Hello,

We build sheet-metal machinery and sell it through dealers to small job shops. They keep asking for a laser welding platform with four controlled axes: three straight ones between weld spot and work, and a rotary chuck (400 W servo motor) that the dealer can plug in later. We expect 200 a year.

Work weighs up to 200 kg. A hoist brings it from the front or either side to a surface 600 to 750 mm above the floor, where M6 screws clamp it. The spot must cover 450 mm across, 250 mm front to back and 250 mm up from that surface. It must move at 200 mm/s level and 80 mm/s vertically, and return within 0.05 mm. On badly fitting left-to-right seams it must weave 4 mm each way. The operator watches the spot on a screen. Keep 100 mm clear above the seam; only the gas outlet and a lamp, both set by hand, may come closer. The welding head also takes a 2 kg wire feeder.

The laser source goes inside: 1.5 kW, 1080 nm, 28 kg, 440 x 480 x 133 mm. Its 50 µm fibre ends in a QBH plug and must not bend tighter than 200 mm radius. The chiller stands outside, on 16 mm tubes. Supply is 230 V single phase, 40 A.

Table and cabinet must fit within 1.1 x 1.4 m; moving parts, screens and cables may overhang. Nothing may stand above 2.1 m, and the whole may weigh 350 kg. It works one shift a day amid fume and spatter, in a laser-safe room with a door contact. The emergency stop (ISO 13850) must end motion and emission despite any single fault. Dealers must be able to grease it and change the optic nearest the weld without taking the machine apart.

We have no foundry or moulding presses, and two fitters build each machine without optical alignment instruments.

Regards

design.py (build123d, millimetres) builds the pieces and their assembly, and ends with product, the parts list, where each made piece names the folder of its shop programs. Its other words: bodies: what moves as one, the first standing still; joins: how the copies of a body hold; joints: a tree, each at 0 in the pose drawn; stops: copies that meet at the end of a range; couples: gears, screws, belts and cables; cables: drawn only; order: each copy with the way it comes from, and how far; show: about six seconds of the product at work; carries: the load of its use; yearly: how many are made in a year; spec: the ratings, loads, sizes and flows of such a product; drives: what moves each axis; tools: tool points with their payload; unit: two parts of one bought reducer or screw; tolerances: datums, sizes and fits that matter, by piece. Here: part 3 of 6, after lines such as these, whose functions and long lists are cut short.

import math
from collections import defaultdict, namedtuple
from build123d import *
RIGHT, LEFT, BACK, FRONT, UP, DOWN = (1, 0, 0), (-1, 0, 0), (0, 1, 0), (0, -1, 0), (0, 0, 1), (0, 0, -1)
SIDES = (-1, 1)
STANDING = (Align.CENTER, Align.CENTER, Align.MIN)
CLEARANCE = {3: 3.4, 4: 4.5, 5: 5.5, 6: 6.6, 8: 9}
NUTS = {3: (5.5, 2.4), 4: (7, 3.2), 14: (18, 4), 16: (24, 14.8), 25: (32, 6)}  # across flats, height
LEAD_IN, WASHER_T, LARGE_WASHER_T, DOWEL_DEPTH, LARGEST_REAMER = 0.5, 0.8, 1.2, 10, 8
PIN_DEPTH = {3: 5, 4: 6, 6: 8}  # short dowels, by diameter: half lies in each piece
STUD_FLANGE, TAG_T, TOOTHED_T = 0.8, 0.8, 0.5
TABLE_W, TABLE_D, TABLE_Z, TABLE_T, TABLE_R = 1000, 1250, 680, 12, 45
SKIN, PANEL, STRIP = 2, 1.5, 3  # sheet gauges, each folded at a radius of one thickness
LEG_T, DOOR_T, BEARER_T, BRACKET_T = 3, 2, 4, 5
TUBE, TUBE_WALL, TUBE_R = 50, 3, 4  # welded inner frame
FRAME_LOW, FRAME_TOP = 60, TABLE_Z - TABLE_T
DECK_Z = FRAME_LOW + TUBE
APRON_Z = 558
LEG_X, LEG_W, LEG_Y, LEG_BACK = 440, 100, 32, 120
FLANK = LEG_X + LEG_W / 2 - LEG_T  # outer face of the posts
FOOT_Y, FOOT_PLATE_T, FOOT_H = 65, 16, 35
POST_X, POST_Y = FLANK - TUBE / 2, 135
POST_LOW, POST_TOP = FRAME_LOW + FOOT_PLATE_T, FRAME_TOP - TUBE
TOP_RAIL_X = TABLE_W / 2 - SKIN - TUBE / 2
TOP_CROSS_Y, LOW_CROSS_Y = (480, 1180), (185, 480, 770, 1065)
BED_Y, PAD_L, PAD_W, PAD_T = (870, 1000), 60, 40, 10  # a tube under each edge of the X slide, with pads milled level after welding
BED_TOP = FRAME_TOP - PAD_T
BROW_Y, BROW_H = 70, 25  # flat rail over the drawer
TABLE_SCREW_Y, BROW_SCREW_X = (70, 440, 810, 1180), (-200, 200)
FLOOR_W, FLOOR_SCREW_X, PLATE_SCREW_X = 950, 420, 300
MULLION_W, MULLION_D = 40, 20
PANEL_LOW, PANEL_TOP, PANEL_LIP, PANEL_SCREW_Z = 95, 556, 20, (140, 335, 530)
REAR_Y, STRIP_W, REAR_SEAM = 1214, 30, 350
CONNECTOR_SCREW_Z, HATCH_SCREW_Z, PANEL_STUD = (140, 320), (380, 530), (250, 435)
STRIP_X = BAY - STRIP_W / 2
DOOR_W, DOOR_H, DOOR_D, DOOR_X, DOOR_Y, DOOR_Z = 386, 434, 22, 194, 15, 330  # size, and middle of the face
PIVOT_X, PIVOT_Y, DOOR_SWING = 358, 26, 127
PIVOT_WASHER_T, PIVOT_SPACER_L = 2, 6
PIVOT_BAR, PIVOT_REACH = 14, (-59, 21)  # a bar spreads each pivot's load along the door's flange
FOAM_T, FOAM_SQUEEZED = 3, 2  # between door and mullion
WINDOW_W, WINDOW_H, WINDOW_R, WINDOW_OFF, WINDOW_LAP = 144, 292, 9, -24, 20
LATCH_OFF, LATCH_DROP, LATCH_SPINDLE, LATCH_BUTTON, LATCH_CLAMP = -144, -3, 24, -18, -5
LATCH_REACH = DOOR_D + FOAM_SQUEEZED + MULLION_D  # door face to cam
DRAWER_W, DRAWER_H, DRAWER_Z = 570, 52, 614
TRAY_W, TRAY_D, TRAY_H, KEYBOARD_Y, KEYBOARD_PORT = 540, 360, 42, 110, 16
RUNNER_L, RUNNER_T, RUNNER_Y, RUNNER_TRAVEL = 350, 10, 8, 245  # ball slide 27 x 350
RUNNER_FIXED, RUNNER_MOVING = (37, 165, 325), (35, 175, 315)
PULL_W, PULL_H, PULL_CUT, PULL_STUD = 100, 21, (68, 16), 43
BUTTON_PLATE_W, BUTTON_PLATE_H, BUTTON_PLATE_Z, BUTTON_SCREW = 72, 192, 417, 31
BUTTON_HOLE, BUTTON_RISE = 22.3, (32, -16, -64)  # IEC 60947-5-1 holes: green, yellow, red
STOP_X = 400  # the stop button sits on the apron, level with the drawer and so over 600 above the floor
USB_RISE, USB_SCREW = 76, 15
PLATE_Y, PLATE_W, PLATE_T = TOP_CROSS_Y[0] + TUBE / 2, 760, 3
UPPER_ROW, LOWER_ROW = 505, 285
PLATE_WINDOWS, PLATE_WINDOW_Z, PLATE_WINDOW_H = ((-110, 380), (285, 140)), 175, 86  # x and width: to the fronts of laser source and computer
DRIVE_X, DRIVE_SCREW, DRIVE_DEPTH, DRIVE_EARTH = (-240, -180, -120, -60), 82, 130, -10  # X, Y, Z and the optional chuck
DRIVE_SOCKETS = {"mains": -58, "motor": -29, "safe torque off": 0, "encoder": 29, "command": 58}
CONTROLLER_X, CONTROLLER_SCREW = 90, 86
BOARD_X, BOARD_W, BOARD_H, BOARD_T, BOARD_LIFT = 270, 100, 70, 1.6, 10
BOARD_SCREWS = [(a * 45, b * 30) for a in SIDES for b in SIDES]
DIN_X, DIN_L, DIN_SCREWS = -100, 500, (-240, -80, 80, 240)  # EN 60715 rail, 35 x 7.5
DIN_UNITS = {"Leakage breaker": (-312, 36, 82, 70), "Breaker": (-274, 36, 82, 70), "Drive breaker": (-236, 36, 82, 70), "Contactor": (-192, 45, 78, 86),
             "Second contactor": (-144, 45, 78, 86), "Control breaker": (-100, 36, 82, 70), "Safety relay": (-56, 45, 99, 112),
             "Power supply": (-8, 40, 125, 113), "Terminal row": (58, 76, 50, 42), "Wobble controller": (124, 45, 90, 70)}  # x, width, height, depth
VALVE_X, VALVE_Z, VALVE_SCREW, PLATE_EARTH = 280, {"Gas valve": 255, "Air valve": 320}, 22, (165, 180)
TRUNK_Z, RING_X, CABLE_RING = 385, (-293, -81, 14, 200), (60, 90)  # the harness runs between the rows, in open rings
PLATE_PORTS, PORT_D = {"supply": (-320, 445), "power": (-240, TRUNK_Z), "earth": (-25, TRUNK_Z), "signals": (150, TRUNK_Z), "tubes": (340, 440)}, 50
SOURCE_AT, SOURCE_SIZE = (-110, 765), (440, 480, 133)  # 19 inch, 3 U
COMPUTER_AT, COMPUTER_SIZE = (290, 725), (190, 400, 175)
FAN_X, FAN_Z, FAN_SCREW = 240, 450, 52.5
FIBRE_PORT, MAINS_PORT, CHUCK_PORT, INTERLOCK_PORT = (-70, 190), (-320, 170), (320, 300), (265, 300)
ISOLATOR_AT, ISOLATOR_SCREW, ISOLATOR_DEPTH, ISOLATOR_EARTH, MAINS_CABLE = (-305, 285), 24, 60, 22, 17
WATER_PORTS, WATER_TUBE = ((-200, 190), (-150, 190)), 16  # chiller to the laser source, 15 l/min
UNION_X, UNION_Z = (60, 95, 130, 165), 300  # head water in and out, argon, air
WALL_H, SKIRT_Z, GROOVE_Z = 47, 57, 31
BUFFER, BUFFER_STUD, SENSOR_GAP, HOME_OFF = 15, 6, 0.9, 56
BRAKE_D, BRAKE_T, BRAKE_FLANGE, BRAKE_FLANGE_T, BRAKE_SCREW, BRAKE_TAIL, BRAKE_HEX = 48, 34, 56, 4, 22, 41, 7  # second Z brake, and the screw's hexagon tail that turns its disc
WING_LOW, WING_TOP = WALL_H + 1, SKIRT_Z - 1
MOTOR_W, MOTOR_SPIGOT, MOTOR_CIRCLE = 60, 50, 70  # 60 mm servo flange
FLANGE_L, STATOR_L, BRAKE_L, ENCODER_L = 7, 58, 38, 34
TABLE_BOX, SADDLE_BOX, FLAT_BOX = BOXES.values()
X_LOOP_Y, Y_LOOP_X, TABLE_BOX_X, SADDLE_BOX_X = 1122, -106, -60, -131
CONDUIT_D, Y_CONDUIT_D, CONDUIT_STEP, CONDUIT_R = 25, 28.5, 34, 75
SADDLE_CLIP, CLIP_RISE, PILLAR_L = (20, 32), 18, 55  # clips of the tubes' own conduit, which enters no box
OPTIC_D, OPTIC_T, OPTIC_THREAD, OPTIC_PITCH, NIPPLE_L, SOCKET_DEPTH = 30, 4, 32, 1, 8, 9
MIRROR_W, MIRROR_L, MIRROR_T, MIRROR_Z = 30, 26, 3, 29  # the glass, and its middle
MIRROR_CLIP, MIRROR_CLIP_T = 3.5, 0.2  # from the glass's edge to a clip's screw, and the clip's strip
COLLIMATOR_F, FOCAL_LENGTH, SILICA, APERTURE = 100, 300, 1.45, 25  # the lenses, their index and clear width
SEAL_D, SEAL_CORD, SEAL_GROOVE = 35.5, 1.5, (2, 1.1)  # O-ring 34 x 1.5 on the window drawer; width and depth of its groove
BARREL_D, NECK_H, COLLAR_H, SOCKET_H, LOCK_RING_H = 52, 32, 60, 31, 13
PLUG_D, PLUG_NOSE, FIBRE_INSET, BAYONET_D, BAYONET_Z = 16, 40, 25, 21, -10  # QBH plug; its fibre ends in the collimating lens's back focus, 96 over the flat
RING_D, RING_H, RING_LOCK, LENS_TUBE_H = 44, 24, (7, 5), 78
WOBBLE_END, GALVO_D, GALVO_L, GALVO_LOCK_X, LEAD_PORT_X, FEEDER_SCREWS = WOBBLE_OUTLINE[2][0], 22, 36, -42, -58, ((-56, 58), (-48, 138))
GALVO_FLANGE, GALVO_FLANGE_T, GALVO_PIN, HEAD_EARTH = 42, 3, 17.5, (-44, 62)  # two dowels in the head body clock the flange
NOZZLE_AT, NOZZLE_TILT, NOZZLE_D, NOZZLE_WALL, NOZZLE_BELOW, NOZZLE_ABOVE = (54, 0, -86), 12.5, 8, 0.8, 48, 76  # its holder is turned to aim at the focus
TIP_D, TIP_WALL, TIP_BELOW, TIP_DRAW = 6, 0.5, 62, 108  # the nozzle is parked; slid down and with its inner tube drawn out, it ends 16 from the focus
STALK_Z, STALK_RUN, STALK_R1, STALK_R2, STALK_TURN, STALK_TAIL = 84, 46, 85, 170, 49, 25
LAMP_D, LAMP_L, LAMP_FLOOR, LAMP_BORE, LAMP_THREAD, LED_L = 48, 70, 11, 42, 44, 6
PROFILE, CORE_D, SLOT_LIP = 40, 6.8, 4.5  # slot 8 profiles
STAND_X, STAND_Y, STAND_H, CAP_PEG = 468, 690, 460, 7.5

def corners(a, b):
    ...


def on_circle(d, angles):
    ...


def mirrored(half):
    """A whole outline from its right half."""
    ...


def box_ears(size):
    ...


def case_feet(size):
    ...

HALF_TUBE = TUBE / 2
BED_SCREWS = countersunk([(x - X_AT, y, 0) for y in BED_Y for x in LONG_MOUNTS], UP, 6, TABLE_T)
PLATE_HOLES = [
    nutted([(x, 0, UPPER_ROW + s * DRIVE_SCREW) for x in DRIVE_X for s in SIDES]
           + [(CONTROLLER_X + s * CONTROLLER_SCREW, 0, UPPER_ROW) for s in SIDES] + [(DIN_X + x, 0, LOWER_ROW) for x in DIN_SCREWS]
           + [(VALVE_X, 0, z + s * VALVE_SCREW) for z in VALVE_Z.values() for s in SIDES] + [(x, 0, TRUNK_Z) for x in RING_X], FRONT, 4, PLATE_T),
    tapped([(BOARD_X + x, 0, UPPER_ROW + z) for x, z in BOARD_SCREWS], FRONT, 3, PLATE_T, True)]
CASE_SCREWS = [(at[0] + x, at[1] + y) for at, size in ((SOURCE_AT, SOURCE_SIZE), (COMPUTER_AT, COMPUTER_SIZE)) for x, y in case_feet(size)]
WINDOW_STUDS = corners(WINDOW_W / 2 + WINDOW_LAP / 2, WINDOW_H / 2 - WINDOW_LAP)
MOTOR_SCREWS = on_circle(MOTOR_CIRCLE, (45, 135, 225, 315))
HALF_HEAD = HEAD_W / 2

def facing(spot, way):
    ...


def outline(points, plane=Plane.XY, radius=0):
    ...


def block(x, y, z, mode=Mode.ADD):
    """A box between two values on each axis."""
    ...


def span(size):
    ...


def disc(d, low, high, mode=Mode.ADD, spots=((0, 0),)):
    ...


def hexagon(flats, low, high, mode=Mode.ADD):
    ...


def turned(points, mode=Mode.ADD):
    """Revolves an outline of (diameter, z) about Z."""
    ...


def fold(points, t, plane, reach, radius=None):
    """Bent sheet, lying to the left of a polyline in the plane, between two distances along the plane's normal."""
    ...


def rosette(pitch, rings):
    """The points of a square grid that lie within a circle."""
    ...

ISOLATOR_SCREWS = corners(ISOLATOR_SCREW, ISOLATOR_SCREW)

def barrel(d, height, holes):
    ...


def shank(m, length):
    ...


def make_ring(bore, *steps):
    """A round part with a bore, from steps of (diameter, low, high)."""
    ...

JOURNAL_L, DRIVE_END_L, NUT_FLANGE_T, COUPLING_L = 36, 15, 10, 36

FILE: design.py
def make_coupling():
    with BuildPart() as coupling:
        turned([(10, 0), (32, 0), (32, 13), (26, 13), (26, 15), (32, 15), (32, 21), (26, 21), (26, 23), (32, 23),
                (32, COUPLING_L), (14, COUPLING_L), (14, 17), (10, 17)])
        for low in (0, 23):
            block((0, 16), span(1), (low, low + 13), Mode.SUBTRACT)  # slit of each clamp hub
            with Locations(facing((11, 5, low + 6.5), BACK)):
                Cylinder(3.6, 12, align=STANDING, mode=Mode.SUBTRACT)
                Cylinder(3.2, 3, align=STANDING)  # its screw
                Cylinder(2, 8, align=(Align.CENTER, Align.CENTER, Align.MAX))
    return coupling.part


def motor_case(length, plug):
    """A length of the motor's body, with corners cut back for its screws, and a socket on one side."""
    with BuildPart() as case:
        with BuildSketch():
            Rectangle(MOTOR_W, MOTOR_W)
            with GridLocations(MOTOR_W, MOTOR_W, 2, 2):
                RectangleRounded(22, 22, 5, mode=Mode.SUBTRACT)
        extrude(amount=length)
        block((MOTOR_W / 2, MOTOR_W / 2 + 12), span(20), (plug - 8, plug + 8))
    return case.part


def make_motor_flange():
    with BuildPart() as flange:
        with BuildSketch():
            RectangleRounded(MOTOR_W, MOTOR_W, 4)
        extrude(amount=FLANGE_L)
        disc(MOTOR_SPIGOT - 0.02, -3, 0)
        disc(CLEARANCE[5], 0, FLANGE_L, Mode.SUBTRACT, MOTOR_SCREWS)
        disc(14.1, -3, FLANGE_L, Mode.SUBTRACT)
    return flange.part


def make_motor_stator():
    with BuildPart() as stator:
        add(motor_case(STATOR_L, STATOR_L - 12))
        disc(31, 0, STATOR_L - 4, Mode.SUBTRACT)
        disc(10.1, 0, STATOR_L, Mode.SUBTRACT)
    return stator.part


def make_motor_rotor():
    return make_ring(0, (14, -30, FLANGE_L + 0.1), (30, FLANGE_L + 0.1, FLANGE_L + STATOR_L - 4.1), (10, 0, FLANGE_L + STATOR_L + 14))


def make_motor_brake():
    with BuildPart() as brake:
        add(motor_case(BRAKE_L, BRAKE_L / 2))
        disc(10.2, 0, BRAKE_L, Mode.SUBTRACT)
    return brake.part


def make_motor_encoder():
    with BuildPart() as encoder:
        add(motor_case(ENCODER_L, ENCODER_L / 2))
        chamfer(encoder.edges().group_by(Axis.Z)[-1], 2)
        disc(10.2, 0, 16, Mode.SUBTRACT)
    return encoder.part


def make_second_brake():
    with BuildPart() as brake:
        block(span(BRAKE_FLANGE), span(BRAKE_FLANGE), (0, BRAKE_FLANGE_T))
        disc(BRAKE_D, BRAKE_FLANGE_T, BRAKE_T)
        disc(9, 0, BRAKE_T, Mode.SUBTRACT)
        disc(CLEARANCE[4], 0, BRAKE_FLANGE_T, Mode.SUBTRACT, corners(BRAKE_SCREW, BRAKE_SCREW))
    return brake.part


def make_buffer():
    with BuildPart() as buffer:
        turned([*shank(4, BUFFER_STUD), (4, 0), (BUFFER, 0), (BUFFER, BUFFER), (0, BUFFER)])
    return buffer.part


SENSOR_T = 8


def make_sensor():
    with BuildPart() as sensor:
        block(span(16), (-7, WING_LOW - GROOVE_Z - SENSOR_GAP), (0, SENSOR_T))
        block(span(16), span(3.2), (-1, 0))  # tongue in the groove
        disc(3.2, -1, SENSOR_T, Mode.SUBTRACT)
        block(span(5), span(3.2), (-1, 0), Mode.SUBTRACT)
    return sensor.part


# ---- Bought: cabinet fittings


def make_foot_stud():
    with BuildPart() as stud:
        turned([(0, -28), (12, -28), (12, 0), (16, 0), (16, 79), (14, 80), (0, 80)])
        hexagon(24, -9, 0)
    return stud.part


def make_foot_base():
    with BuildPart() as base:
        turned([(0, -FOOT_H), (80, -FOOT_H), (80, -27), (72, -23), (36, -18), (30, -14), (12, -14), (12, -28), (0, -28)])
    return base.part

def make_latch_body():
    with BuildPart() as body:
        block(span(26), span(84), (0, 2))
        fillet(body.edges().filter_by(Axis.Z), 2)
        block(span(20), span(76), (-16, 0))
        disc(8.1, -16, 2, Mode.SUBTRACT, [(0, LATCH_SPINDLE)])
        disc(4, -16, -8, Mode.SUBTRACT, [(0, LATCH_CLAMP)])
    return body.part


def make_latch_lever():
    with BuildPart() as lever:
        block(span(19), (-30, 14), (2.1, 4.5))
        fillet(lever.edges().filter_by(Axis.Z), 2)
        disc(8, -LATCH_REACH, 2.1)
        disc(11, -18, -16.1)
        block(span(5.6), span(5.6), (-LATCH_REACH - 2.8, -LATCH_REACH))
        disc(4, -LATCH_REACH - 3, 7 - LATCH_REACH, Mode.SUBTRACT)
    return lever.part


def make_latch_button():
    with BuildPart() as button:
        with BuildSketch(Plane.XY.offset(2)):
            RectangleRounded(19, 19, 5)
        extrude(amount=2.5)
    return button.part


def make_latch_cam():
    with BuildPart() as cam:
        with BuildSketch():
            with Locations((17, 0)):
                SlotOverall(50, 16)
            Rectangle(5.7, 5.7, mode=Mode.SUBTRACT)
        extrude(amount=-3)
    return cam.part


def make_latch_clamp():
    with BuildPart() as clamp:
        block(span(27), span(24), (-18, -DOOR_T))
        block(span(23), span(24), (-16, -DOOR_T), Mode.SUBTRACT)
        disc(CLEARANCE[4], -18, -16, Mode.SUBTRACT)
    return clamp.part


def make_foam_strip():
    with BuildPart() as foam:
        block(span(15), (-FOAM_T, 0), span(DOOR_H - 14))
    return foam.part


def make_drawer_pull():
    w, h = PULL_CUT
    with BuildPart() as pull:
        block(span(PULL_W), span(PULL_H), (0, 3))
        chamfer(pull.edges().group_by(Axis.Z)[-1], 1)
        block(span(w - 0.6), span(h - 0.6), (-14, 0))
        block(span(w - 4), span(h - 3), (-12.5, 3), Mode.SUBTRACT)
        block(span(w - 4), (4, h / 2), (1, 3))  # finger lip
        disc(3, -8, 0, spots=[(s * PULL_STUD, 0) for s in SIDES])
    return pull.part


def make_cabinet_runner():
    with BuildPart() as runner:
        extrude(outline(mirrored([(13.5, 0), (13.5, 9.2), (10, 9.2), (10, 7), (11.5, 7), (11.5, 4.6), (10, 4.6), (10, 1)]), Plane.YZ), RUNNER_L, dir=RIGHT)
        block((RUNNER_L - 1, RUNNER_L), span(9), (0, 9.8))  # back stop
        disc(4.3, 0, 1, Mode.SUBTRACT, [(x, 0) for x in RUNNER_FIXED])
    return runner.part


def make_drawer_runner():
    half = [(9.9, RUNNER_T), (9.9, 6.9), (11.4, 6.9), (11.4, 4.7), (8.9, 4.7), (8.9, RUNNER_T - 1)]
    with BuildPart() as runner:
        extrude(outline(mirrored(half), Plane.YZ), RUNNER_L - 1, dir=RIGHT)
        disc(4.3, RUNNER_T - 1, RUNNER_T, Mode.SUBTRACT, [(x, 0) for x in RUNNER_MOVING])
    return runner.part


def make_keyboard():
    with BuildPart() as keyboard:
        Box(360, 130, 14, align=STANDING)
        with Locations((0, 0, 14)), GridLocations(19, 21, 18, 5):
            Box(16, 17, 5, align=STANDING)
    return keyboard.part


def make_post_cap():
    with BuildPart() as cap:
        Box(PROFILE, PROFILE, 3, align=STANDING)
        chamfer(cap.edges().filter_by(Axis.Z), 2)
        barbs = [spot for z in (-12, -8, -4) for spot in ((CAP_PEG - 1, z), (CAP_PEG + 0.08, z + 1.5), (CAP_PEG + 0.08, z + 4))]  # of 8, as the hole squeezes them
        turned([(0, -12), *barbs, (0, 0)])
    return cap.part


# ---- Bought: electrics


def make_button_barrel():
    with BuildPart() as piece:
        turned([(0, -14), (22, -14), (22, 0), (29.5, 0), (29.5, 8.8), (25, 11), (22.6, 11), (22.6, 5), (0, 5)])
    return piece.part


def make_button_cap():
    with BuildPart() as cap:
        disc(22.5, 5, 13)
        fillet(cap.edges().sort_by(Axis.Z)[-1], 1.5)
    return cap.part


def make_stop_head():
    with BuildPart() as head:
        disc(40, 18, 34)
        fillet(head.edges().sort_by(Axis.Z)[-1], 8)
        disc(22.5, 5, 18)
    return head.part


def make_stop_lock():
    with BuildPart() as lock:
        disc(15, 34, 37)
        with Locations((0, 0, 37)):
            Box(2, 9, 4, rotation=(0, 0, -40), mode=Mode.SUBTRACT)
    return lock.part


def make_contact_block():
    with BuildPart() as contacts:
        block(span(29.5), span(29.5), (-20, -14))
        with Locations((0, 0, -47)), GridLocations(10, 0, 2, 1):
            Box(9.7, 38, 27, align=STANDING)
        disc(6, -47, -45, Mode.SUBTRACT, corners(5, 14))
    return contacts.part


def make_usb_socket():
    with BuildPart() as socket:
        block(span(38), span(12), (-8, 0))
        block(span(20), span(12), (-32, 0))
        block(span(12.5), span(5.2), (-9, 0), Mode.SUBTRACT)
        disc(3, -8, 0, Mode.SUBTRACT, [(s * USB_SCREW, 0) for s in SIDES])
    return socket.part


EAR_T = 3  # mounting ears of the bought cases


def make_servo_drive():
    with BuildPart() as drive:
        block(span(42), span(2 * DRIVE_SCREW + 12), (0, EAR_T))
        block(span(42), span(150), (0, DRIVE_DEPTH))
        with Locations((-21, 0, 65)), Locations(*[(0, 0, k * 12) for k in range(-4, 5)]):
            Box(16, 150, 7, mode=Mode.SUBTRACT)  # heat sink
        with Locations(*[(4, y, DRIVE_DEPTH) for y in DRIVE_SOCKETS.values()]):
            Box(14, 22, 10, align=STANDING)
        disc(CLEARANCE[4], 0, EAR_T, Mode.SUBTRACT, [(0, s * DRIVE_SCREW) for s in SIDES])
    return drive.part


def make_motion_controller():
    with BuildPart() as controller:
        block(span(2 * CONTROLLER_SCREW + 12), span(60), (0, EAR_T))
        block(span(158), span(110), (0, 30))
        with Locations((0, 0, 30)), GridLocations(36, 84, 4, 2):
            Box(30, 12, 10, align=STANDING)
        disc(CLEARANCE[4], 0, EAR_T, Mode.SUBTRACT, [(s * CONTROLLER_SCREW, 0) for s in SIDES])
    return controller.part


def make_din_rail():
    with BuildPart() as rail:
        extrude(outline(mirrored([(13.5, 0), (13.5, 6.5), (17.5, 6.5), (17.5, 7.5), (12.5, 7.5), (12.5, 1)]), Plane.YZ), DIN_L / 2, both=True)
        disc(CLEARANCE[4], 0, 1, Mode.SUBTRACT, [(x, 0) for x in DIN_SCREWS])
    return rail.part


def make_din_unit(name):
    _, w, h, depth = DIN_UNITS[name]
    with BuildPart() as unit:
        block(span(w), span(h), (4, depth - 16))
        block(span(w), span(44), (4, depth))
        block(span(w), span(35), (6.5, 7.5), Mode.SUBTRACT)  # spring foot round the rail's lips
        block(span(w), span(33.6), (4, 6.5), Mode.SUBTRACT)
    return unit.part


def make_gas_valve():
    with BuildPart() as valve:
        block(span(24), span(2 * VALVE_SCREW + 10), (0, EAR_T))
        block(span(40), span(26), (0, 24))
        disc(28, 24, 60)
        with Locations((0, 0, 13)):
            Cylinder(6, 70, rotation=(0, 90, 0))
        disc(CLEARANCE[4], 0, EAR_T, Mode.SUBTRACT, [(0, s * VALVE_SCREW) for s in SIDES])
    return valve.part


def floor_case(size, controls):
    w, d, h = size
    with BuildPart() as case:
        block(span(w + 40), span(d - 80), (0, EAR_T))
        block(span(w), span(d), (0, h))
        with Locations((0, -d / 2, h / 2)), GridLocations(12, 0, 6, 1):
            Box(6, 4, h - 50, mode=Mode.SUBTRACT)  # grille
        for x, across in controls:
            with Locations(facing((x, -d / 2, PLATE_WINDOW_Z - DECK_Z), FRONT)):
                Cylinder(across / 2, across / 3, align=STANDING)
        disc(CLEARANCE[5], 0, EAR_T, Mode.SUBTRACT, case_feet(size))
    return case.part


def make_laser_source():
    return floor_case(SOURCE_SIZE, ((-140, 24), (-90, 18), (80, 9), (105, 9), (130, 9)))  # key switch, start button and three lamps


def make_computer():
    return floor_case(COMPUTER_SIZE, ((-55, 15),))  # power button


def make_isolator():
    with BuildPart() as switch:
        block(span(60), span(60), (-PANEL - ISOLATOR_DEPTH, -PANEL))
        disc(4, -14, 0, Mode.SUBTRACT, ISOLATOR_SCREWS)
        block(span(6), span(6), (-14, 0), Mode.SUBTRACT)
    return switch.part


def make_isolator_plate():
    with BuildPart() as plate:
        block(span(64), span(64), (0, EAR_T))
        disc(52, 0, 14)
        disc(CLEARANCE[4], 0, EAR_T, Mode.SUBTRACT, ISOLATOR_SCREWS)
        turned([(0, 0), (18, 0), (18, 10), (12, 10), (12, 14), (0, 14)], Mode.SUBTRACT)
    return plate.part


def make_isolator_handle():
    with BuildPart() as handle:
        add(make_ring(0, (44, 14, 18), (11.9, 10, 14), (17, 7, 10)))
        block(span(52), span(12), (14, 34))
        block(span(6), span(6), (-13, 14))
        with Locations(facing((18, 0, 26), BACK)):
            Cylinder(4, 12, mode=Mode.SUBTRACT)  # for a padlock
    return handle.part


FAN_T, FILTER_T = 25, 24


def make_fan():
    with BuildPart() as fan:
        with BuildSketch():
            RectangleRounded(120, 120, 6)
            Circle(57.8, mode=Mode.SUBTRACT)
            Circle(21)
        extrude(amount=FAN_T)
        with PolarLocations(39, 4):
            Box(40, 4.4, 3.4, align=STANDING)
        with Locations((0, 0, 14)), PolarLocations(37, 7):
            Box(36, 22, 1.2, rotation=(40, 0, 0))
        disc(4.3, 0, FAN_T, Mode.SUBTRACT, corners(FAN_SCREW, FAN_SCREW))
    return fan.part


def make_fan_filter():
    with BuildPart() as housing:
        block(span(120), span(120), (0, EAR_T))
        disc(114, EAR_T, FILTER_T)
        disc(9, FILTER_T - 3, FILTER_T, Mode.SUBTRACT, rosette(12, 4))  # grille over the filter
        disc(CLEARANCE[4], 0, EAR_T, Mode.SUBTRACT, corners(FAN_SCREW, FAN_SCREW))
    return housing.part


BULKHEAD_L = 12


def make_bulkhead(thread, flats, height, bore):
    """A gland, socket or union that a nut holds in a panel."""
    with BuildPart() as piece:
        hexagon(flats, 0, 5)
        disc(flats - 2, 5, height)
        chamfer(piece.edges().sort_by(Axis.Z)[-1], 2)
        disc(thread, -BULKHEAD_L, 0)
        disc(bore, -BULKHEAD_L, height, Mode.SUBTRACT)
    return piece.part


def make_panel_socket(pins):
    with BuildPart() as socket:
        add(make_bulkhead(25, 30, 16, 18))
        disc(18, -BULKHEAD_L, 6)  # contact insert
        block(span(2), (8, 10), (6, 14))  # key
        disc(1.6, 0, 6, Mode.SUBTRACT, on_circle(12, range(0, 360, 360 // pins)))
    return socket.part


def make_grommet(panel, hole=PORT_D):
    return make_ring(hole - 8, (hole + 6, 0, 2), (hole, -panel, 0), (hole + 2, -panel - 2, -panel))


def make_earth_tag():
    with BuildPart() as tag:
        disc(9, 0, TAG_T)
        block((4, 18), span(5), (0, TAG_T))
        block((9, 18), span(5), (0, 5))
        disc(4.3, 0, 1, Mode.SUBTRACT)
    return tag.part


def make_cable_ring():
    wide, high = CABLE_RING
    with BuildPart() as ring:
        fold([(-5, high), (-wide / 2, high), (-wide / 2, 0), (wide / 2, 0), (wide / 2, high), (5, high)], EAR_T, Plane.YZ, span(10))
        disc(CLEARANCE[4], 0, EAR_T, Mode.SUBTRACT)
    return ring.part


def make_terminal_box(size):
    (length, width, height), ears = size, box_ears(size)
    with BuildPart() as box:
        with BuildSketch():
            RectangleRounded(length, width, 5)
        extrude(amount=height)
        fillet(box.edges().group_by(Axis.Z)[-1], 2)
        block(span(2 * ears[1] + 12), span(24), (0, EAR_T))
        disc(CLEARANCE[4], 0, EAR_T, Mode.SUBTRACT, [(x, 0) for x in ears])
        disc(7, height - 2, height, Mode.SUBTRACT, corners(length / 2 - 8, width / 2 - 8))  # lid screws
        if size == TABLE_BOX:
            disc(PORT_D + 8, 0, EAR_T, Mode.SUBTRACT)  # knock-out over the table's grommet
    return box.part


def make_conduit_clip():
    length, width = SADDLE_CLIP
    with BuildPart() as clip:
        block(span(length), span(width), (0, CLIP_RISE + 9))
        with Locations(facing((0, 0, CLIP_RISE), RIGHT)):
            Cylinder(CONDUIT_D / 2, length, mode=Mode.SUBTRACT)
        disc(CLEARANCE[4], 0, EAR_T, Mode.SUBTRACT)
        disc(9, EAR_T, CLIP_RISE, Mode.SUBTRACT)
    return clip.part


BEZEL = {"Large monitor": (15, 22), "Small monitor": (19, 24)}  # at the sides and top, and at the chin
MENU_KEYS = {"Large monitor": 166, "Small monitor": 0}  # the middle one of five


def make_monitor(name, size, vesa):
    (w, h, depth), (rim, chin) = size, BEZEL[name]
    with BuildPart() as monitor:
        block(span(w), span(h), (depth - 20, depth))
        fillet(monitor.edges().filter_by(Axis.Z), 5)
        chamfer(monitor.edges().group_by(Axis.Z)[-1], 1.5)
        block(span(0.7 * w), span(0.7 * h), (0, depth - 20))
        chamfer(monitor.edges().group_by(Axis.Z)[0], 10)
        block(span(w - 2 * rim), (chin - h / 2, h / 2 - rim), (depth - 3, depth), Mode.SUBTRACT)
        disc(6, depth, depth + 0.8, spots=[(MENU_KEYS[name] + 18 * k, chin / 2 - h / 2) for k in range(-2, 3)])
        disc(4, 0, 8, Mode.SUBTRACT, corners(vesa / 2, vesa / 2))
    return monitor.part


def make_screen(name, size):
    (w, h, depth), (rim, chin) = size, BEZEL[name]
    with BuildPart() as screen:
        block(span(w - 2 * rim), (chin - h / 2, h / 2 - rim), (depth - 3, depth - 2))
    return screen.part


# ---- Bought: optics and head fittings


def lens_thickness(focal_length):
    radius = (SILICA - 1) * focal_length
    return OPTIC_T + radius - math.sqrt(radius ** 2 - (APERTURE / 2) ** 2)


def back_focus(focal_length):
    """From a plano-convex lens's flat face to its focus."""
    return focal_length - lens_thickness(focal_length) / SILICA


def make_lens(focal_length):
    crown, rim = (0, lens_thickness(focal_length)), (APERTURE / 2, OPTIC_T)
    with BuildPart() as lens:
        with BuildSketch(Plane.XZ):
            with BuildLine():
                Polyline(crown, (0, 0), (OPTIC_D / 2, 0), (OPTIC_D / 2, OPTIC_T), rim)
                TangentArc(crown, rim, tangent=(1, 0))
            make_face()
        revolve(axis=Axis.Z)
    return lens.part


def make_lens_ring():
    with BuildPart() as ring:
        add(make_ring(26, (OPTIC_D - 0.5, 0, 5), (OPTIC_THREAD, 5, 9.5)))
        block(span(OPTIC_THREAD), span(2), (8.5, 9.5), Mode.SUBTRACT)  # for the spanner
    return ring.part


def make_window_seal():
    with BuildPart() as seal:
        Torus(SEAL_D / 2, SEAL_CORD / 2)
    return seal.part


def make_mirror():
    with BuildPart() as glass:
        Box(MIRROR_W, MIRROR_L, MIRROR_T, align=STANDING)
    return glass.part


def make_mirror_clip():
    """Its lip is drawn as it is when free, 0.2 into the glass."""
    riser, lip, t = MIRROR_CLIP - 0.2, MIRROR_CLIP + 2, MIRROR_CLIP_T
    with BuildPart() as clip:
        extrude(outline([(-3, 0), (riser, 0), (riser, MIRROR_T + 0.2), (lip, MIRROR_T - 0.2), (lip, MIRROR_T), (riser - t, MIRROR_T + 0.45), (riser - t, t), (-3, t)], Plane.YZ), 6, both=True)
        disc(3.2, 0, t, Mode.SUBTRACT)
    return clip.part


def make_galvo_case():
    with BuildPart() as case:
        disc(GALVO_D - 0.02, -GALVO_L, 0)
        disc(GALVO_FLANGE, -GALVO_FLANGE_T, 0)
        disc(3.02, -GALVO_FLANGE_T, 0, Mode.SUBTRACT, [(0, s * GALVO_PIN) for s in SIDES])
        disc(4.1, -GALVO_L + 3, 0, Mode.SUBTRACT)
        disc(9, -GALVO_L + 8, -6, Mode.SUBTRACT)
    return case.part


def make_galvo_mirror():
    with BuildPart() as rotor:
        disc(4, -GALVO_L + 4, HALF_HEAD - 10)
        disc(8.6, -GALVO_L + 8.1, -6.1)
        with Locations((0, 1, HALF_HEAD)):
            Box(26, 2, 22)
    return rotor.part


RING_SEAT, CONTACT_Z = 44, (4, 10)


def make_fibre_socket():
    """QBH receiver: the plug's two pins go down its slots, and turn a quarter under its roof only when the plug is home."""
    track, step = SOCKET_H + BAYONET_Z, SOCKET_H - LOCK_RING_H
    with BuildPart() as socket:
        add(barrel(BARREL_D, step, []))
        disc(RING_SEAT, step, SOCKET_H)
        disc(PLUG_D, -NIPPLE_L, SOCKET_H, Mode.SUBTRACT)
        block(span(3.4), span(BAYONET_D + 1), (track, SOCKET_H), Mode.SUBTRACT)
        with BuildSketch(Plane.XY.offset(track)):
            Circle(BAYONET_D / 2 + 0.7)
            with PolarLocations(0, 2), Locations((1.7, -1.7)):
                Rectangle(BAYONET_D, BAYONET_D, align=(Align.MIN, Align.MAX), mode=Mode.SUBTRACT)
        extrude(amount=1.55, both=True, mode=Mode.SUBTRACT)
        add([make_socket_seal(), make_socket_contacts()], mode=Mode.SUBTRACT)
    return socket.part


def make_socket_lock_ring():
    with BuildPart() as ring:
        disc(BARREL_D, SOCKET_H - LOCK_RING_H, SOCKET_H)
        chamfer(ring.edges().filter_by(GeomType.CIRCLE), 1)
        disc(RING_SEAT, 0, SOCKET_H, Mode.SUBTRACT)
    return ring.part


def make_socket_seal():
    return make_ring(25, (29, SOCKET_H - 1.6, SOCKET_H + 0.4))  # the plug's flange squeezes it by a fifth


def make_socket_contacts():
    """Two sprung pins bridge the plug's interlock rings."""
    with BuildPart() as bridge:
        with Locations(*[facing((0, (PLUG_D - 0.05) / 2, z), BACK) for z in CONTACT_Z]):
            Cylinder(1, 8, align=STANDING)
        block(span(3), (15, 17), (CONTACT_Z[0] - 2, CONTACT_Z[1] + 2))
    return bridge.part


def make_fibre_plug():
    with BuildPart() as plug:
        turned([(0, FIBRE_INSET - PLUG_NOSE), (8, FIBRE_INSET - PLUG_NOSE), (8, -PLUG_NOSE), (12, -PLUG_NOSE), (PLUG_D - 0.05, 4 - PLUG_NOSE),
                (PLUG_D - 0.05, 0), (30, 0), (30, 10), (22, 14), (22, 70), (19, 74), (19, 126), (26, 128),
                (26, 142), (21, 144), (21, 212), (12, 218), (0, 218)])
        with Locations((0, 0, 60)):
            Cylinder(4.5, 40, rotation=(0, 90, 0))  # water nipples
        with Locations((0, 0, BAYONET_Z)):
            Cylinder(1.5, BAYONET_D, rotation=(0, 90, 0))  # bayonet pins
    return plug.part


def make_lens_tube():
    with BuildPart() as tube:
        add(make_ring(20, (OPTIC_THREAD, -NIPPLE_L, 0), (43, 0, 22), (39, 22, 28), (43, 28, 48), (39, 48, 52), (43, 52, 72), (34, 72, LENS_TUBE_H), (25.4, LENS_TUBE_H, LENS_TUBE_H + 4)))
        with Locations(*[Rot(0, 0, a) * facing((0, -20, 12), FRONT) for a in (-28, 28)]):
            Cylinder(2.5, 6, align=STANDING)  # centring screws, which set the crosshair on the spot
    return tube.part


def make_camera():
    with BuildPart() as camera:
        Box(62, 52, 60, align=STANDING)
        chamfer(camera.edges().filter_by(Axis.Z), 5)
        disc(25.4, 0, 6, Mode.SUBTRACT)  # C-mount
        disc(13, 60, 78, spots=[(-10, 0)])  # BNC socket
        block((3, 21), span(14), (60, 80))  # supply plug
    return camera.part


def stalk_path():
    with BuildLine(Plane.XZ) as path:
        Line((0, 0), (-STALK_RUN, 0))
        CenterArc((-STALK_RUN, -STALK_R1), STALK_R1, 90, 90)
        CenterArc((STALK_R2 - STALK_RUN - STALK_R1, -STALK_R1), STALK_R2, 180, STALK_TURN)
    return path.wire()


STALK_END = Pos(STALK_R2 - STALK_RUN - STALK_R1, 0, -STALK_R1) * Rot(0, -STALK_TURN, 0) * Pos(-STALK_R2, 0, 0) * Rot(180, 0, 0)


def make_gooseneck():
    with BuildPart() as neck:
        with BuildSketch(Plane.YZ):
            Circle(5)
            Circle(2.5, mode=Mode.SUBTRACT)
        sweep(path=stalk_path())
        with Locations(facing((-STALK_TAIL, 0, 0), RIGHT), STALK_END):
            add(make_ring(5, (13, 0, STALK_TAIL), (10, STALK_TAIL, STALK_TAIL + 10)))
    return neck.part


def make_led_module():
    with BuildPart() as module:
        disc(LAMP_D - 2, 0, 2)
        fillet(module.edges().sort_by(Axis.Z)[-1], 1.5)
        disc(LAMP_THREAD, -LED_L, 0)
    return module.part


def make_push_fitting():
    with BuildPart() as fitting:
        hexagon(12, 0, 4)
        disc(11.8, 4, 19)
        disc(5, -4, 0)
        disc(2.5, -4, 19, Mode.SUBTRACT)
        disc(6, 2, 19, Mode.SUBTRACT)
    return fitting.part


def make_screw_plug():
    with BuildPart() as plug:
        turned([*shank(5, 5), (5, 0), (8, 0), (8, 2), (0, 2)])
        hexagon(2.5, -1, 2, Mode.SUBTRACT)
    return plug.part


def make_flow_valve():
    with BuildPart() as valve:
        turned([(0, -12), (16, -12), (16, 0), (19, 2), (19, 20), (8, 20), (8, 23), (13, 23), (13, 30), (0, 30)])
        with Locations(facing((0, 0, 11), RIGHT)):
            Cylinder(6, 20, align=STANDING)
            Cylinder(3, 20, align=STANDING, mode=Mode.SUBTRACT)
        disc(NOZZLE_D - 0.1, -12, 0, Mode.SUBTRACT)
        disc(5, 0, 15, Mode.SUBTRACT)
    return valve.part


def make_gland_seal():
    return make_ring(TIP_D - 0.4, (TIP_D + 3, -4.5, -2.5))


def make_nozzle_gland():
    with BuildPart() as gland:
        turned([(TIP_D + 0.05, -7), (10, -7), (12, -5), (12, 6), (NOZZLE_D - 0.1, 6), (NOZZLE_D - 0.1, 0), (TIP_D + 0.05, 0)])
        add(make_gland_seal(), mode=Mode.SUBTRACT)
    return gland.part


CLIP_OFF = 11  # from the clip's screw to the fibre


def make_fibre_clip():
    with BuildPart() as clip:
        block(span(10), (-6, -CLIP_OFF), (0, 1))
        block(span(10), span(12), (0, 1))
        with Locations(facing((0, -CLIP_OFF, 5.3), RIGHT)):
            Cylinder(5.2, 10)
            Cylinder(4.2, 10, mode=Mode.SUBTRACT)
        disc(CLEARANCE[4], 0, 1, Mode.SUBTRACT)
    return clip.part


# ---- Where every copy goes, in the order of assembly
# Screws of the slides, the column, the head, the door pivots and the latch cams go in with medium threadlocker.

PLACES, BODIES, JOINS, ORDER = defaultdict(list), defaultdict(list), [], []


class Bench:
    """Fits copies to one body, in the coordinates of a frame, and notes each step."""

    def __init__(self, frame, body, steps):
        self.frame, self.body, self.steps = frame, body, steps

    def at(self, frame=Location(), body=None):
        return Bench(self.frame * frame, body or self.body, self.steps)

    def aside(self):
        return Bench(self.frame, self.body, [])

    def point(self, *spot):
        return [round(v, 3) for v in (self.frame * Pos(*spot)).position]

    def way(self, way):
        return [round(v, 5) for v in (self.frame * Pos(*way)).position - self.frame.position]

    def copy(self, piece, place=Location(), body=None):
        PLACES[piece].append(self.frame * place)
        name = f"{piece}-{len(PLACES[piece])}"
        BODIES[body or self.body].append(name)
        return name

    def step(self, names, way, travel=150, **more):
        moves = {"path": [self.way(move) for move in way]} if isinstance(way, list) else {"from": self.way(way), "travel": travel}
        self.steps.append({"put": names, **moves, **more})
        return names

    def put(self, piece, places, way, travel=150, body=None):
        return self.step([self.copy(piece, place, body) for place in places], way, travel)

    def one(self, piece, place, way, travel=150, body=None):
        return self.put(piece, [place], way, travel, body)[0]

    def drive(self, piece, spots, way, travel=60):
        return self.put(piece, [facing(spot, way) for spot in spots], way, travel)

    def fasten(self, piece, holes, travel=80):
        return self.drive(piece, [Vector(spot) - Vector(holes.way) * holes.sink for spot in holes.spots], holes.way, travel)

    def mount(self, name, bench, way, travel=200):
        self.steps.append({"group": name, "steps": bench.steps})
        self.step([f"@{name}"], way, travel)


def join(kind, firsts, seconds):
    """Joins copies pair by pair; a single name stands for all of its side."""
    count = max(1 if isinstance(side, str) else len(side) for side in (firsts, seconds))
    firsts, seconds = ([side] * count if isinstance(side, str) else side for side in (firsts, seconds))
    JOINS.extend([a, b, kind] for a, b in zip(firsts, seconds))


HERE = Location()
ENDS = ((HERE, 0), (Pos(0, TABLE_D, 0) * Rot(0, 0, 180), 1))  # the cabinet's front, and its rear
TO_FRONT, TO_BACK = Rot(90, 0, 0), Rot(-90, 0, 0)
ALONG = Location(Plane.YZ)  # turns a piece's z along a slide
SHOP = Bench(HERE, "cabinet", ORDER)
BONDS, CONDUIT_CLIPS = {}, []


def set_rivet_nuts(bench, m, spots, way, hosts):
    join("stake", bench.drive(f"Rivet nut M{m}", spots, way, 30), hosts)


def set_dowels(bench, d, spots, way, host):
    """Short dowels, pressed half way into the face that the spots lie on."""
    join("press", bench.drive(f"Dowel {d}x{2 * PIN_DEPTH[d]}", [Vector(spot) - Vector(way) * PIN_DEPTH[d] for spot in spots], way, 30), host)


def earth_tag(name, bench, spot, way, lead, fastener="Button screw M4x10"):
    """The tag of an earth bond, on a spot of bare metal."""
    tag = BONDS[name] = bench.at(Location(Plane(spot, lead, way)))
    for piece, z in (("Earth tag", 0), ("Toothed washer", TAG_T), (fastener, TAG_T + TOOTHED_T)):
        tag.one(piece, Pos(0, 0, z), UP, 30)


def earth_stud(name, bench, host, spot, way, lead):
    stud = bench.at(Location(Plane(spot, lead, way)))
    join("weld", stud.one("Weld stud M4", HERE, UP, 30), host)
    earth_tag(name, stud, (0, 0, STUD_FLANGE), UP, RIGHT, "Nylon nut M4")


def weld_cabinet():
    """Tubes and sheets are MIG welded, studs by capacitor discharge."""
    jig, plates, posts = SHOP.aside(), {}, {}
    low_z, top_z, turn = FRAME_LOW + HALF_TUBE, FRAME_TOP - HALF_TUBE, Rot(0, 0, 90)
    lows = {-1: jig.one("Low side tube", Pos(-POST_X, TABLE_D / 2, low_z) * turn, UP)}
    crosses = jig.put("Low cross tube", [Pos(0, y, low_z) for y in LOW_CROSS_Y], UP)
    lows[1] = jig.one("Low side tube", Pos(POST_X, TABLE_D / 2, low_z) * turn, RIGHT)
    for frame, end in ENDS:
        for s in SIDES:
            side = -s if end else s
            plates[end, s] = jig.at(frame).one("Foot plate", Pos(s * LEG_X, 0, FRAME_LOW), FRONT)
            posts[end, s] = jig.at(frame).one("Frame post", Pos(s * POST_X, POST_Y, POST_LOW) * Rot(0, 0, 90 - 90 * s), UP)
            join("weld", [plates[end, s], posts[end, s], posts[end, s]], [lows[side], lows[side], plates[end, s]])
    tops = jig.put("Top side tube", [Pos(s * TOP_RAIL_X, TABLE_D / 2, top_z) * turn for s in SIDES], UP)
    joists = jig.put("Top cross tube", [Pos(0, y, top_z) for y in TOP_CROSS_Y], UP)
    beds = jig.put("Top cross tube", [Pos(0, y, BED_TOP - HALF_TUBE) for y in BED_Y], UP)
    for bed, row in zip(beds, BED_Y):
        join("weld", jig.put("Bed pad", [Pos(x, y, BED_TOP) for x, y, _ in BED_SCREWS.spots if y == row], UP), bed)
    brow = jig.one("Brow tube", Pos(0, BROW_Y, FRAME_TOP - BROW_H / 2), UP)
    for s, top in zip(SIDES, tops):
        join("weld", crosses, lows[s])
        join("weld", [posts[0, s], posts[1, -s], *joists, *beds, brow], top)
    for frame, end in ENDS:
        face = jig.at(frame)
        ledge = face.one("Apron ledge", Pos(0, 0, APRON_Z + SKIN), FRONT, 200)
        inner = []
        for s in SIDES:
            cheeks = face.put("Leg cheek", [Pos(s * (LEG_X + k * (LEG_W - LEG_T) / 2), 0, 0) for k in SIDES], FRONT, 200)
            front = face.one("Control leg front" if (end, s) == (0, 1) else "Leg front", Pos(s * LEG_X, 0, 0), FRONT)
            for other in (plates[end, s], ledge, front):
                join("weld", cheeks, other)
            join("weld", [ledge, cheeks[1]], posts[end, s])
            inner.append(cheeks[0])
        sill = face.one("Sill", Pos(0, 0, DECK_Z), FRONT, 250)
        join("weld", inner, sill)
        if end:
            strips = jig.put("Panel strip", [Pos(s * STRIP_X, REAR_Y, DECK_Z) for s in SIDES], BACK)
            join("weld", strips, inner[::-1])
        else:
            join("weld", [sill, ledge], jig.one("Mullion", Pos(0, DOOR_Y + LATCH_REACH - MULLION_D / 2, DECK_Z), FRONT))
            for bearer in jig.put("Drawer bearer", [Pos(s * (TRAY_W / 2 + RUNNER_T + BEARER_T / 2), 0, DRAWER_Z) for s in SIDES], FRONT, 500):
                join("weld", [ledge, brow, joists[0]], bearer)
        join("weld", [ledge, *tops], face.one("Rear apron" if end else "Front apron", Pos(0, 0, APRON_Z), UP))
    join("weld", "Front apron-1", "Rear apron-1")
    for s, top, strip in zip(SIDES, tops, strips):  # once the frame is coated
        set_rivet_nuts(jig, 6, [(s * TOP_RAIL_X, y, FRAME_TOP) for y in TABLE_SCREW_Y], UP, top)
        set_rivet_nuts(jig, 5, [(s * FLOOR_SCREW_X, y, DECK_Z) for y in LOW_CROSS_Y], UP, crosses)
        set_rivet_nuts(jig, 5, [(s * STRIP_X, REAR_Y, z) for z in CONNECTOR_SCREW_Z + HATCH_SCREW_Z], BACK, strip)
        for frame, end in ENDS:
            set_rivet_nuts(jig.at(frame), 5, [(s * FLANK, POST_Y, z) for z in PANEL_SCREW_Z], (s, 0, 0), posts[end, s])
    set_rivet_nuts(jig, 6, [(x, BROW_Y, FRAME_TOP) for x in BROW_SCREW_X], UP, brow)
    set_rivet_nuts(jig, 5, [(s * PLATE_SCREW_X, TOP_CROSS_Y[0], DECK_Z) for s in SIDES], UP, crosses[1])
    set_rivet_nuts(jig, 5, [(s * PLATE_SCREW_X, PLATE_Y, top_z) for s in SIDES], BACK, joists[0])
    hanger = jig.at(Pos(TABLE_BOX_X, BED_Y[0], BED_TOP - TUBE) * Rot(180, 0, 90))
    set_rivet_nuts(hanger, 4, [(0, 0, 0)], UP, beds[0])
    hanger.one("Cable ring", HERE, UP)
    hanger.drive("Button screw M4x14", [(0, 0, EAR_T)], UP, 120)
    join("glue", jig.one("Foam strip", Pos(0, DOOR_Y + LATCH_REACH - MULLION_D, DOOR_Z), FRONT), "Mullion-1")
    earth_stud("frame", jig, "Sill-1", (-120, POST_Y - HALF_TUBE, DECK_Z), UP, BACK)
    for k, (frame, s) in enumerate((frame, s) for frame, _ in ENDS for s in SIDES):
        corner = jig.at(frame * Pos(s * LEG_X, FOOT_Y, FOOT_H))
        foot = corner.aside()
        foot.step([foot.copy("Foot base"), foot.copy("Foot stud")], UP)
        foot.one("Nut M16", Pos(0, 0, FRAME_LOW - FOOT_H - NUTS[16][1]), UP)
        corner.mount(f"foot {k + 1}", foot, DOWN, 100)
    SHOP.mount("frame", jig, UP)


def fit_electrics():
    deck, floor_top = SHOP.aside(), DECK_Z + SKIN
    floor = deck.one("Floor", Pos(0, 0, DECK_Z), UP)
    join("press", deck.drive("Clinch nut M5", [(x, y, DECK_Z) for x, y in CASE_SCREWS], DOWN), floor)
    SHOP.mount("floor", deck, [(0, 0, 20), (1100, 0, 0)])
    SHOP.drive("Button screw M5x14", [(s * FLOOR_SCREW_X, y, floor_top) for s in SIDES for y in LOW_CROSS_Y], UP)
    chassis = SHOP.at(Pos(0, PLATE_Y, 0)).aside()
    plate = chassis.one("Electrical plate", HERE, UP)
    set_rivet_nuts(chassis, 4, PLATE_HOLES[0].spots, FRONT, plate)
    earth_stud("plate", chassis, plate, (PLATE_EARTH[0], 0, PLATE_EARTH[1]), FRONT, LEFT)
    SHOP.mount("electrical plate", chassis, [(0, 80, 0), (0, 0, 650)])
    SHOP.drive("Button screw M5x16", [(s * PLATE_SCREW_X, TOP_CROSS_Y[0], floor_top + PLATE_T) for s in SIDES], UP)
    SHOP.drive("Button screw M5x14", [(s * PLATE_SCREW_X, PLATE_Y + PLATE_T, FRAME_TOP - HALF_TUBE) for s in SIDES], BACK)
    wall = SHOP.at(Pos(0, PLATE_Y, 0) * TO_FRONT)
    join("snap", wall.put("Plate grommet", [Pos(x, y, 0) for x, y in PLATE_PORTS.values()], UP), plate)
    wall.put("Servo drive", [Pos(x, UPPER_ROW, 0) for x in DRIVE_X], [(0, 0, 150), (0, -50, 0), (0, 0, 450)])
    wall.one("Motion controller", Pos(CONTROLLER_X, UPPER_ROW, 0), [(0, 0, 200), (150, -50, 0), (0, 0, 400)])
    for name, z in VALVE_Z.items():
        wall.one(name, Pos(VALVE_X, z, 0), UP, 600)
    rail = wall.one("DIN rail", Pos(DIN_X, LOWER_ROW, 0), [(0, 0, 200), (-DIN_X, 0, 0), (0, 500, 0)])
    for x in RING_X:
        wall.one("Cable ring", Pos(x, TRUNK_Z, 0), [(0, 0, 200), (150 - x, 0, 0), (0, 0, 400)])
    for ears in ([(x, UPPER_ROW + s * DRIVE_SCREW) for x in DRIVE_X for s in SIDES] + [(CONTROLLER_X + s * CONTROLLER_SCREW, UPPER_ROW) for s in SIDES],
                 [(VALVE_X, z + s * VALVE_SCREW) for z in VALVE_Z.values() for s in SIDES], [(x, TRUNK_Z) for x in RING_X]):
        wall.drive("Button screw M4x14", [(x, y, EAR_T) for x, y in ears], UP, 160)
    wall.drive("Button screw M4x12", [(DIN_X + x, LOWER_ROW, 1) for x in DIN_SCREWS], UP)
    for name, (x, *_) in DIN_UNITS.items():
        join("clamp", wall.one(name, Pos(x, LOWER_ROW, 0), [(DIN_X + DIN_L / 2 + 42 - x, 0, 0), (0, 0, 600)]), rail)
    posts = [(BOARD_X + x, UPPER_ROW + y) for x, y in BOARD_SCREWS]
    wall.drive("Standoff", [(x, y, 0) for x, y in posts], UP)
    wall.one("Output board", Pos(BOARD_X, UPPER_ROW, BOARD_LIFT), UP, 600)
    wall.drive("Button screw M3x6", [(x, y, BOARD_LIFT + BOARD_T) for x, y in posts], UP)
    SHOP.one("Laser source", Pos(*SOURCE_AT, floor_top), [(0, 0, 20), (-750, 0, 0)])
    SHOP.one("Computer", Pos(*COMPUTER_AT, floor_top), [(0, 0, 20), (450, 0, 0)])
    SHOP.drive("Button screw M5x10", [(x, y, floor_top + EAR_T) for x, y in CASE_SCREWS], UP, 200)


def fit_buttons():
    leg = SHOP.at(Pos(LEG_X, LEG_Y - SKIN, BUTTON_PLATE_Z) * TO_FRONT)
    desk = leg.aside()
    desk.one("Button plate", Pos(0, 0, -SKIN), UP)
    holes = [desk.at(Pos(0, rise, 0)) for rise in BUTTON_RISE] + [SHOP.at(Pos(STOP_X, 0, DRAWER_Z) * TO_FRONT)]
    for name, hole in zip(BUTTONS, holes):
        hole.step([hole.copy(f"{name} {part}") for part in (("barrel", "head", "lock") if name == "Stop button" else ("barrel", "cap"))], UP, 60)
        way_in = [(0, 0, -100), (0, 300, 0)] if name == "Stop button" else DOWN  # from above, and under the brow tube
        hole.one("Button nut", facing((0, 0, -SKIN), DOWN), way_in, 60)
        hole.one(f"{name} contacts", HERE, way_in, 60)
    desk.one("USB socket", Pos(0, USB_RISE, -SKIN), DOWN, 60)
    desk.drive("Button screw M3x6", [(s * USB_SCREW, USB_RISE, 0) for s in SIDES], UP)
    leg.mount("buttons", desk, UP)
    leg.drive("Button screw M3x6", [(s * BUTTON_SCREW, 0, 0) for s in SIDES], UP)

def hang_door(side, s):
    frame = SHOP.at(Pos(s * DOOR_X, DOOR_Y, DOOR_Z), f"{side} door")
    leaf, pivot = frame.aside(), (s * (PIVOT_X - DOOR_X), PIVOT_Y - DOOR_Y)
    door = leaf.one(f"{side.title()} door", HERE, FRONT)
    join("weld", leaf.put("Pivot bar", [Pos(*pivot, end * ((DOOR_H - PIVOT_BAR) / 2 - DOOR_T)) * Rot(0, 0, 90 - 90 * s) for end in SIDES], BACK), door)
    earth_stud(f"{side} door", leaf, door, (pivot[0] - 20, DOOR_T, 36 - DOOR_H / 2), BACK, UP)
    studs = [(s * WINDOW_OFF + x, z) for x, z in WINDOW_STUDS]
    join("weld", leaf.drive("Weld stud M4", [(x, DOOR_T, z) for x, z in studs], BACK), door)  # capacitor discharge
    leaf.one("Door window", Pos(s * WINDOW_OFF, DOOR_T, 0) * TO_BACK, BACK)
    leaf.drive("Large washer", [(x, DOOR_T + STRIP, z) for x, z in studs], BACK)
    leaf.drive("Nylon nut M4", [(x, DOOR_T + STRIP + LARGE_WASHER_T, z) for x, z in studs], BACK)  # only snug, so that the pane can grow
    latch = leaf.at(Pos(s * LATCH_OFF, 0, LATCH_DROP) * TO_FRONT)
    spindle = latch.at(Pos(0, LATCH_SPINDLE, 0), f"{side} latch")
    latch.step([latch.copy("Latch body"), latch.copy("Latch button", Pos(0, LATCH_BUTTON, 0)), spindle.copy("Latch lever")], UP)
    latch.one("Latch clamp", Pos(0, LATCH_CLAMP, 0), DOWN)
    latch.drive("Button screw M4x8", [(0, LATCH_CLAMP, -18)], DOWN)
    join("press", SHOP.one("Pivot bush", Pos(s * PIVOT_X, PIVOT_Y, DECK_Z), UP, 30), "Sill-1")
    join("press", SHOP.one("Pivot bush", Pos(s * PIVOT_X, PIVOT_Y, APRON_Z + SKIN), UP), "Apron ledge-1")
    frame.mount(f"{side} door", leaf, FRONT)
    frame.one("Pivot washer", Pos(*pivot, -DOOR_H / 2 - PIVOT_WASHER_T), FRONT)
    frame.one("Pivot spacer", Pos(*pivot, DOOR_H / 2), FRONT)  # leaves 2.5 for the welded frame to stray
    for end in SIDES:
        frame.drive("Pivot screw", [(*pivot, end * DOOR_H / 2)], (0, 0, end))
    tail = Bench(spindle.frame * Pos(0, 0, -LATCH_REACH), spindle.body, ORDER)
    from_above = [(0, 0, -180), (0, 450, 0)]
    tail.one("Latch cam", Rot(0, 0, 90 + 90 * s), from_above)
    tail.one("Washer M4", facing((0, 0, -3), DOWN), from_above)
    tail.one("Button screw M4x8", facing((0, 0, -3 - WASHER_T), DOWN), from_above)


def fit_drawer():
    slot = SHOP.at(Pos(0, 0, DRAWER_Z))
    box = slot.at(body="drawer").aside()
    tray = box.one("Drawer tray", HERE, UP)
    join("weld", box.one("Drawer front", HERE, FRONT), tray)  # spot welds
    box.one("Drawer pull", TO_FRONT, FRONT)
    box.drive("Nut M3", [(s * PULL_STUD, SKIN + PANEL, 0) for s in SIDES], BACK)
    for s in SIDES:
        out, inward, wall = (s, 0, 0), (-s, 0, 0), s * (TRAY_W / 2 + RUNNER_T)
        runner = Location(Plane((wall, RUNNER_Y, 0), BACK, inward))
        join("press", box.drive("Clinch nut M4", [(s * (TRAY_W / 2 - PANEL), RUNNER_Y + y, 0) for y in RUNNER_MOVING], inward), tray)
        box.one("Drawer runner", runner, out)
        box.drive("Button screw M4x6", [(s * (TRAY_W / 2 + 1), RUNNER_Y + y, 0) for y in RUNNER_MOVING], out)
        slot.one("Cabinet runner", runner, [(-20 * s, 0, 0), (0, -450, 0)])
        slot.drive("Button screw M4x6", [(wall - s, RUNNER_Y + y, 0) for y in RUNNER_FIXED], inward)
    join("snap", box.drive("Drawer grommet", [(0, TRAY_D, 2)], BACK), tray)
    join("rests", box.one("Keyboard", Pos(0, KEYBOARD_Y, PANEL - TRAY_H / 2), UP), tray)
    slot.mount("drawer", box, FRONT, 420)


def fit_connector_plate():
    back = SHOP.at(Pos(0, REAR_Y, 0))
    panel = back.aside()
    plate = panel.one("Connector plate", HERE, BACK)
    earth_stud("connector plate", panel, plate, (-10, 0, UNION_Z - 40), FRONT, UP)
    join("snap", panel.drive("Fibre grommet", [(FIBRE_PORT[0], PANEL, FIBRE_PORT[1])], BACK), plate)
    for piece, nut, spots in (("Mains gland", "Lock nut M25", [MAINS_PORT]), ("Chuck socket", "Lock nut M25", [CHUCK_PORT]),
                              ("Interlock socket", "Lock nut M25", [INTERLOCK_PORT]), ("Water union", "Lock nut M25", WATER_PORTS),
                              ("Bulkhead union", "Lock nut M14", [(x, UNION_Z) for x in UNION_X])):
        panel.drive(piece, [(x, PANEL, z) for x, z in spots], BACK)
        panel.drive(nut, [(x, 0, z) for x, z in spots], FRONT)
    switch = panel.at(Pos(ISOLATOR_AT[0], PANEL, ISOLATOR_AT[1]) * TO_BACK)
    switch.one("Isolator", HERE, DOWN)
    switch.step([switch.copy("Isolator plate"), switch.copy("Isolator handle")], UP)
    switch.drive("Button screw M4x14", [(x, y, EAR_T) for x, y in ISOLATOR_SCREWS], UP)
    back.mount("connector plate", panel, BACK)
    back.drive("Button screw M5x14", [(s * STRIP_X, PANEL, z) for s in SIDES for z in CONNECTOR_SCREW_Z], BACK)
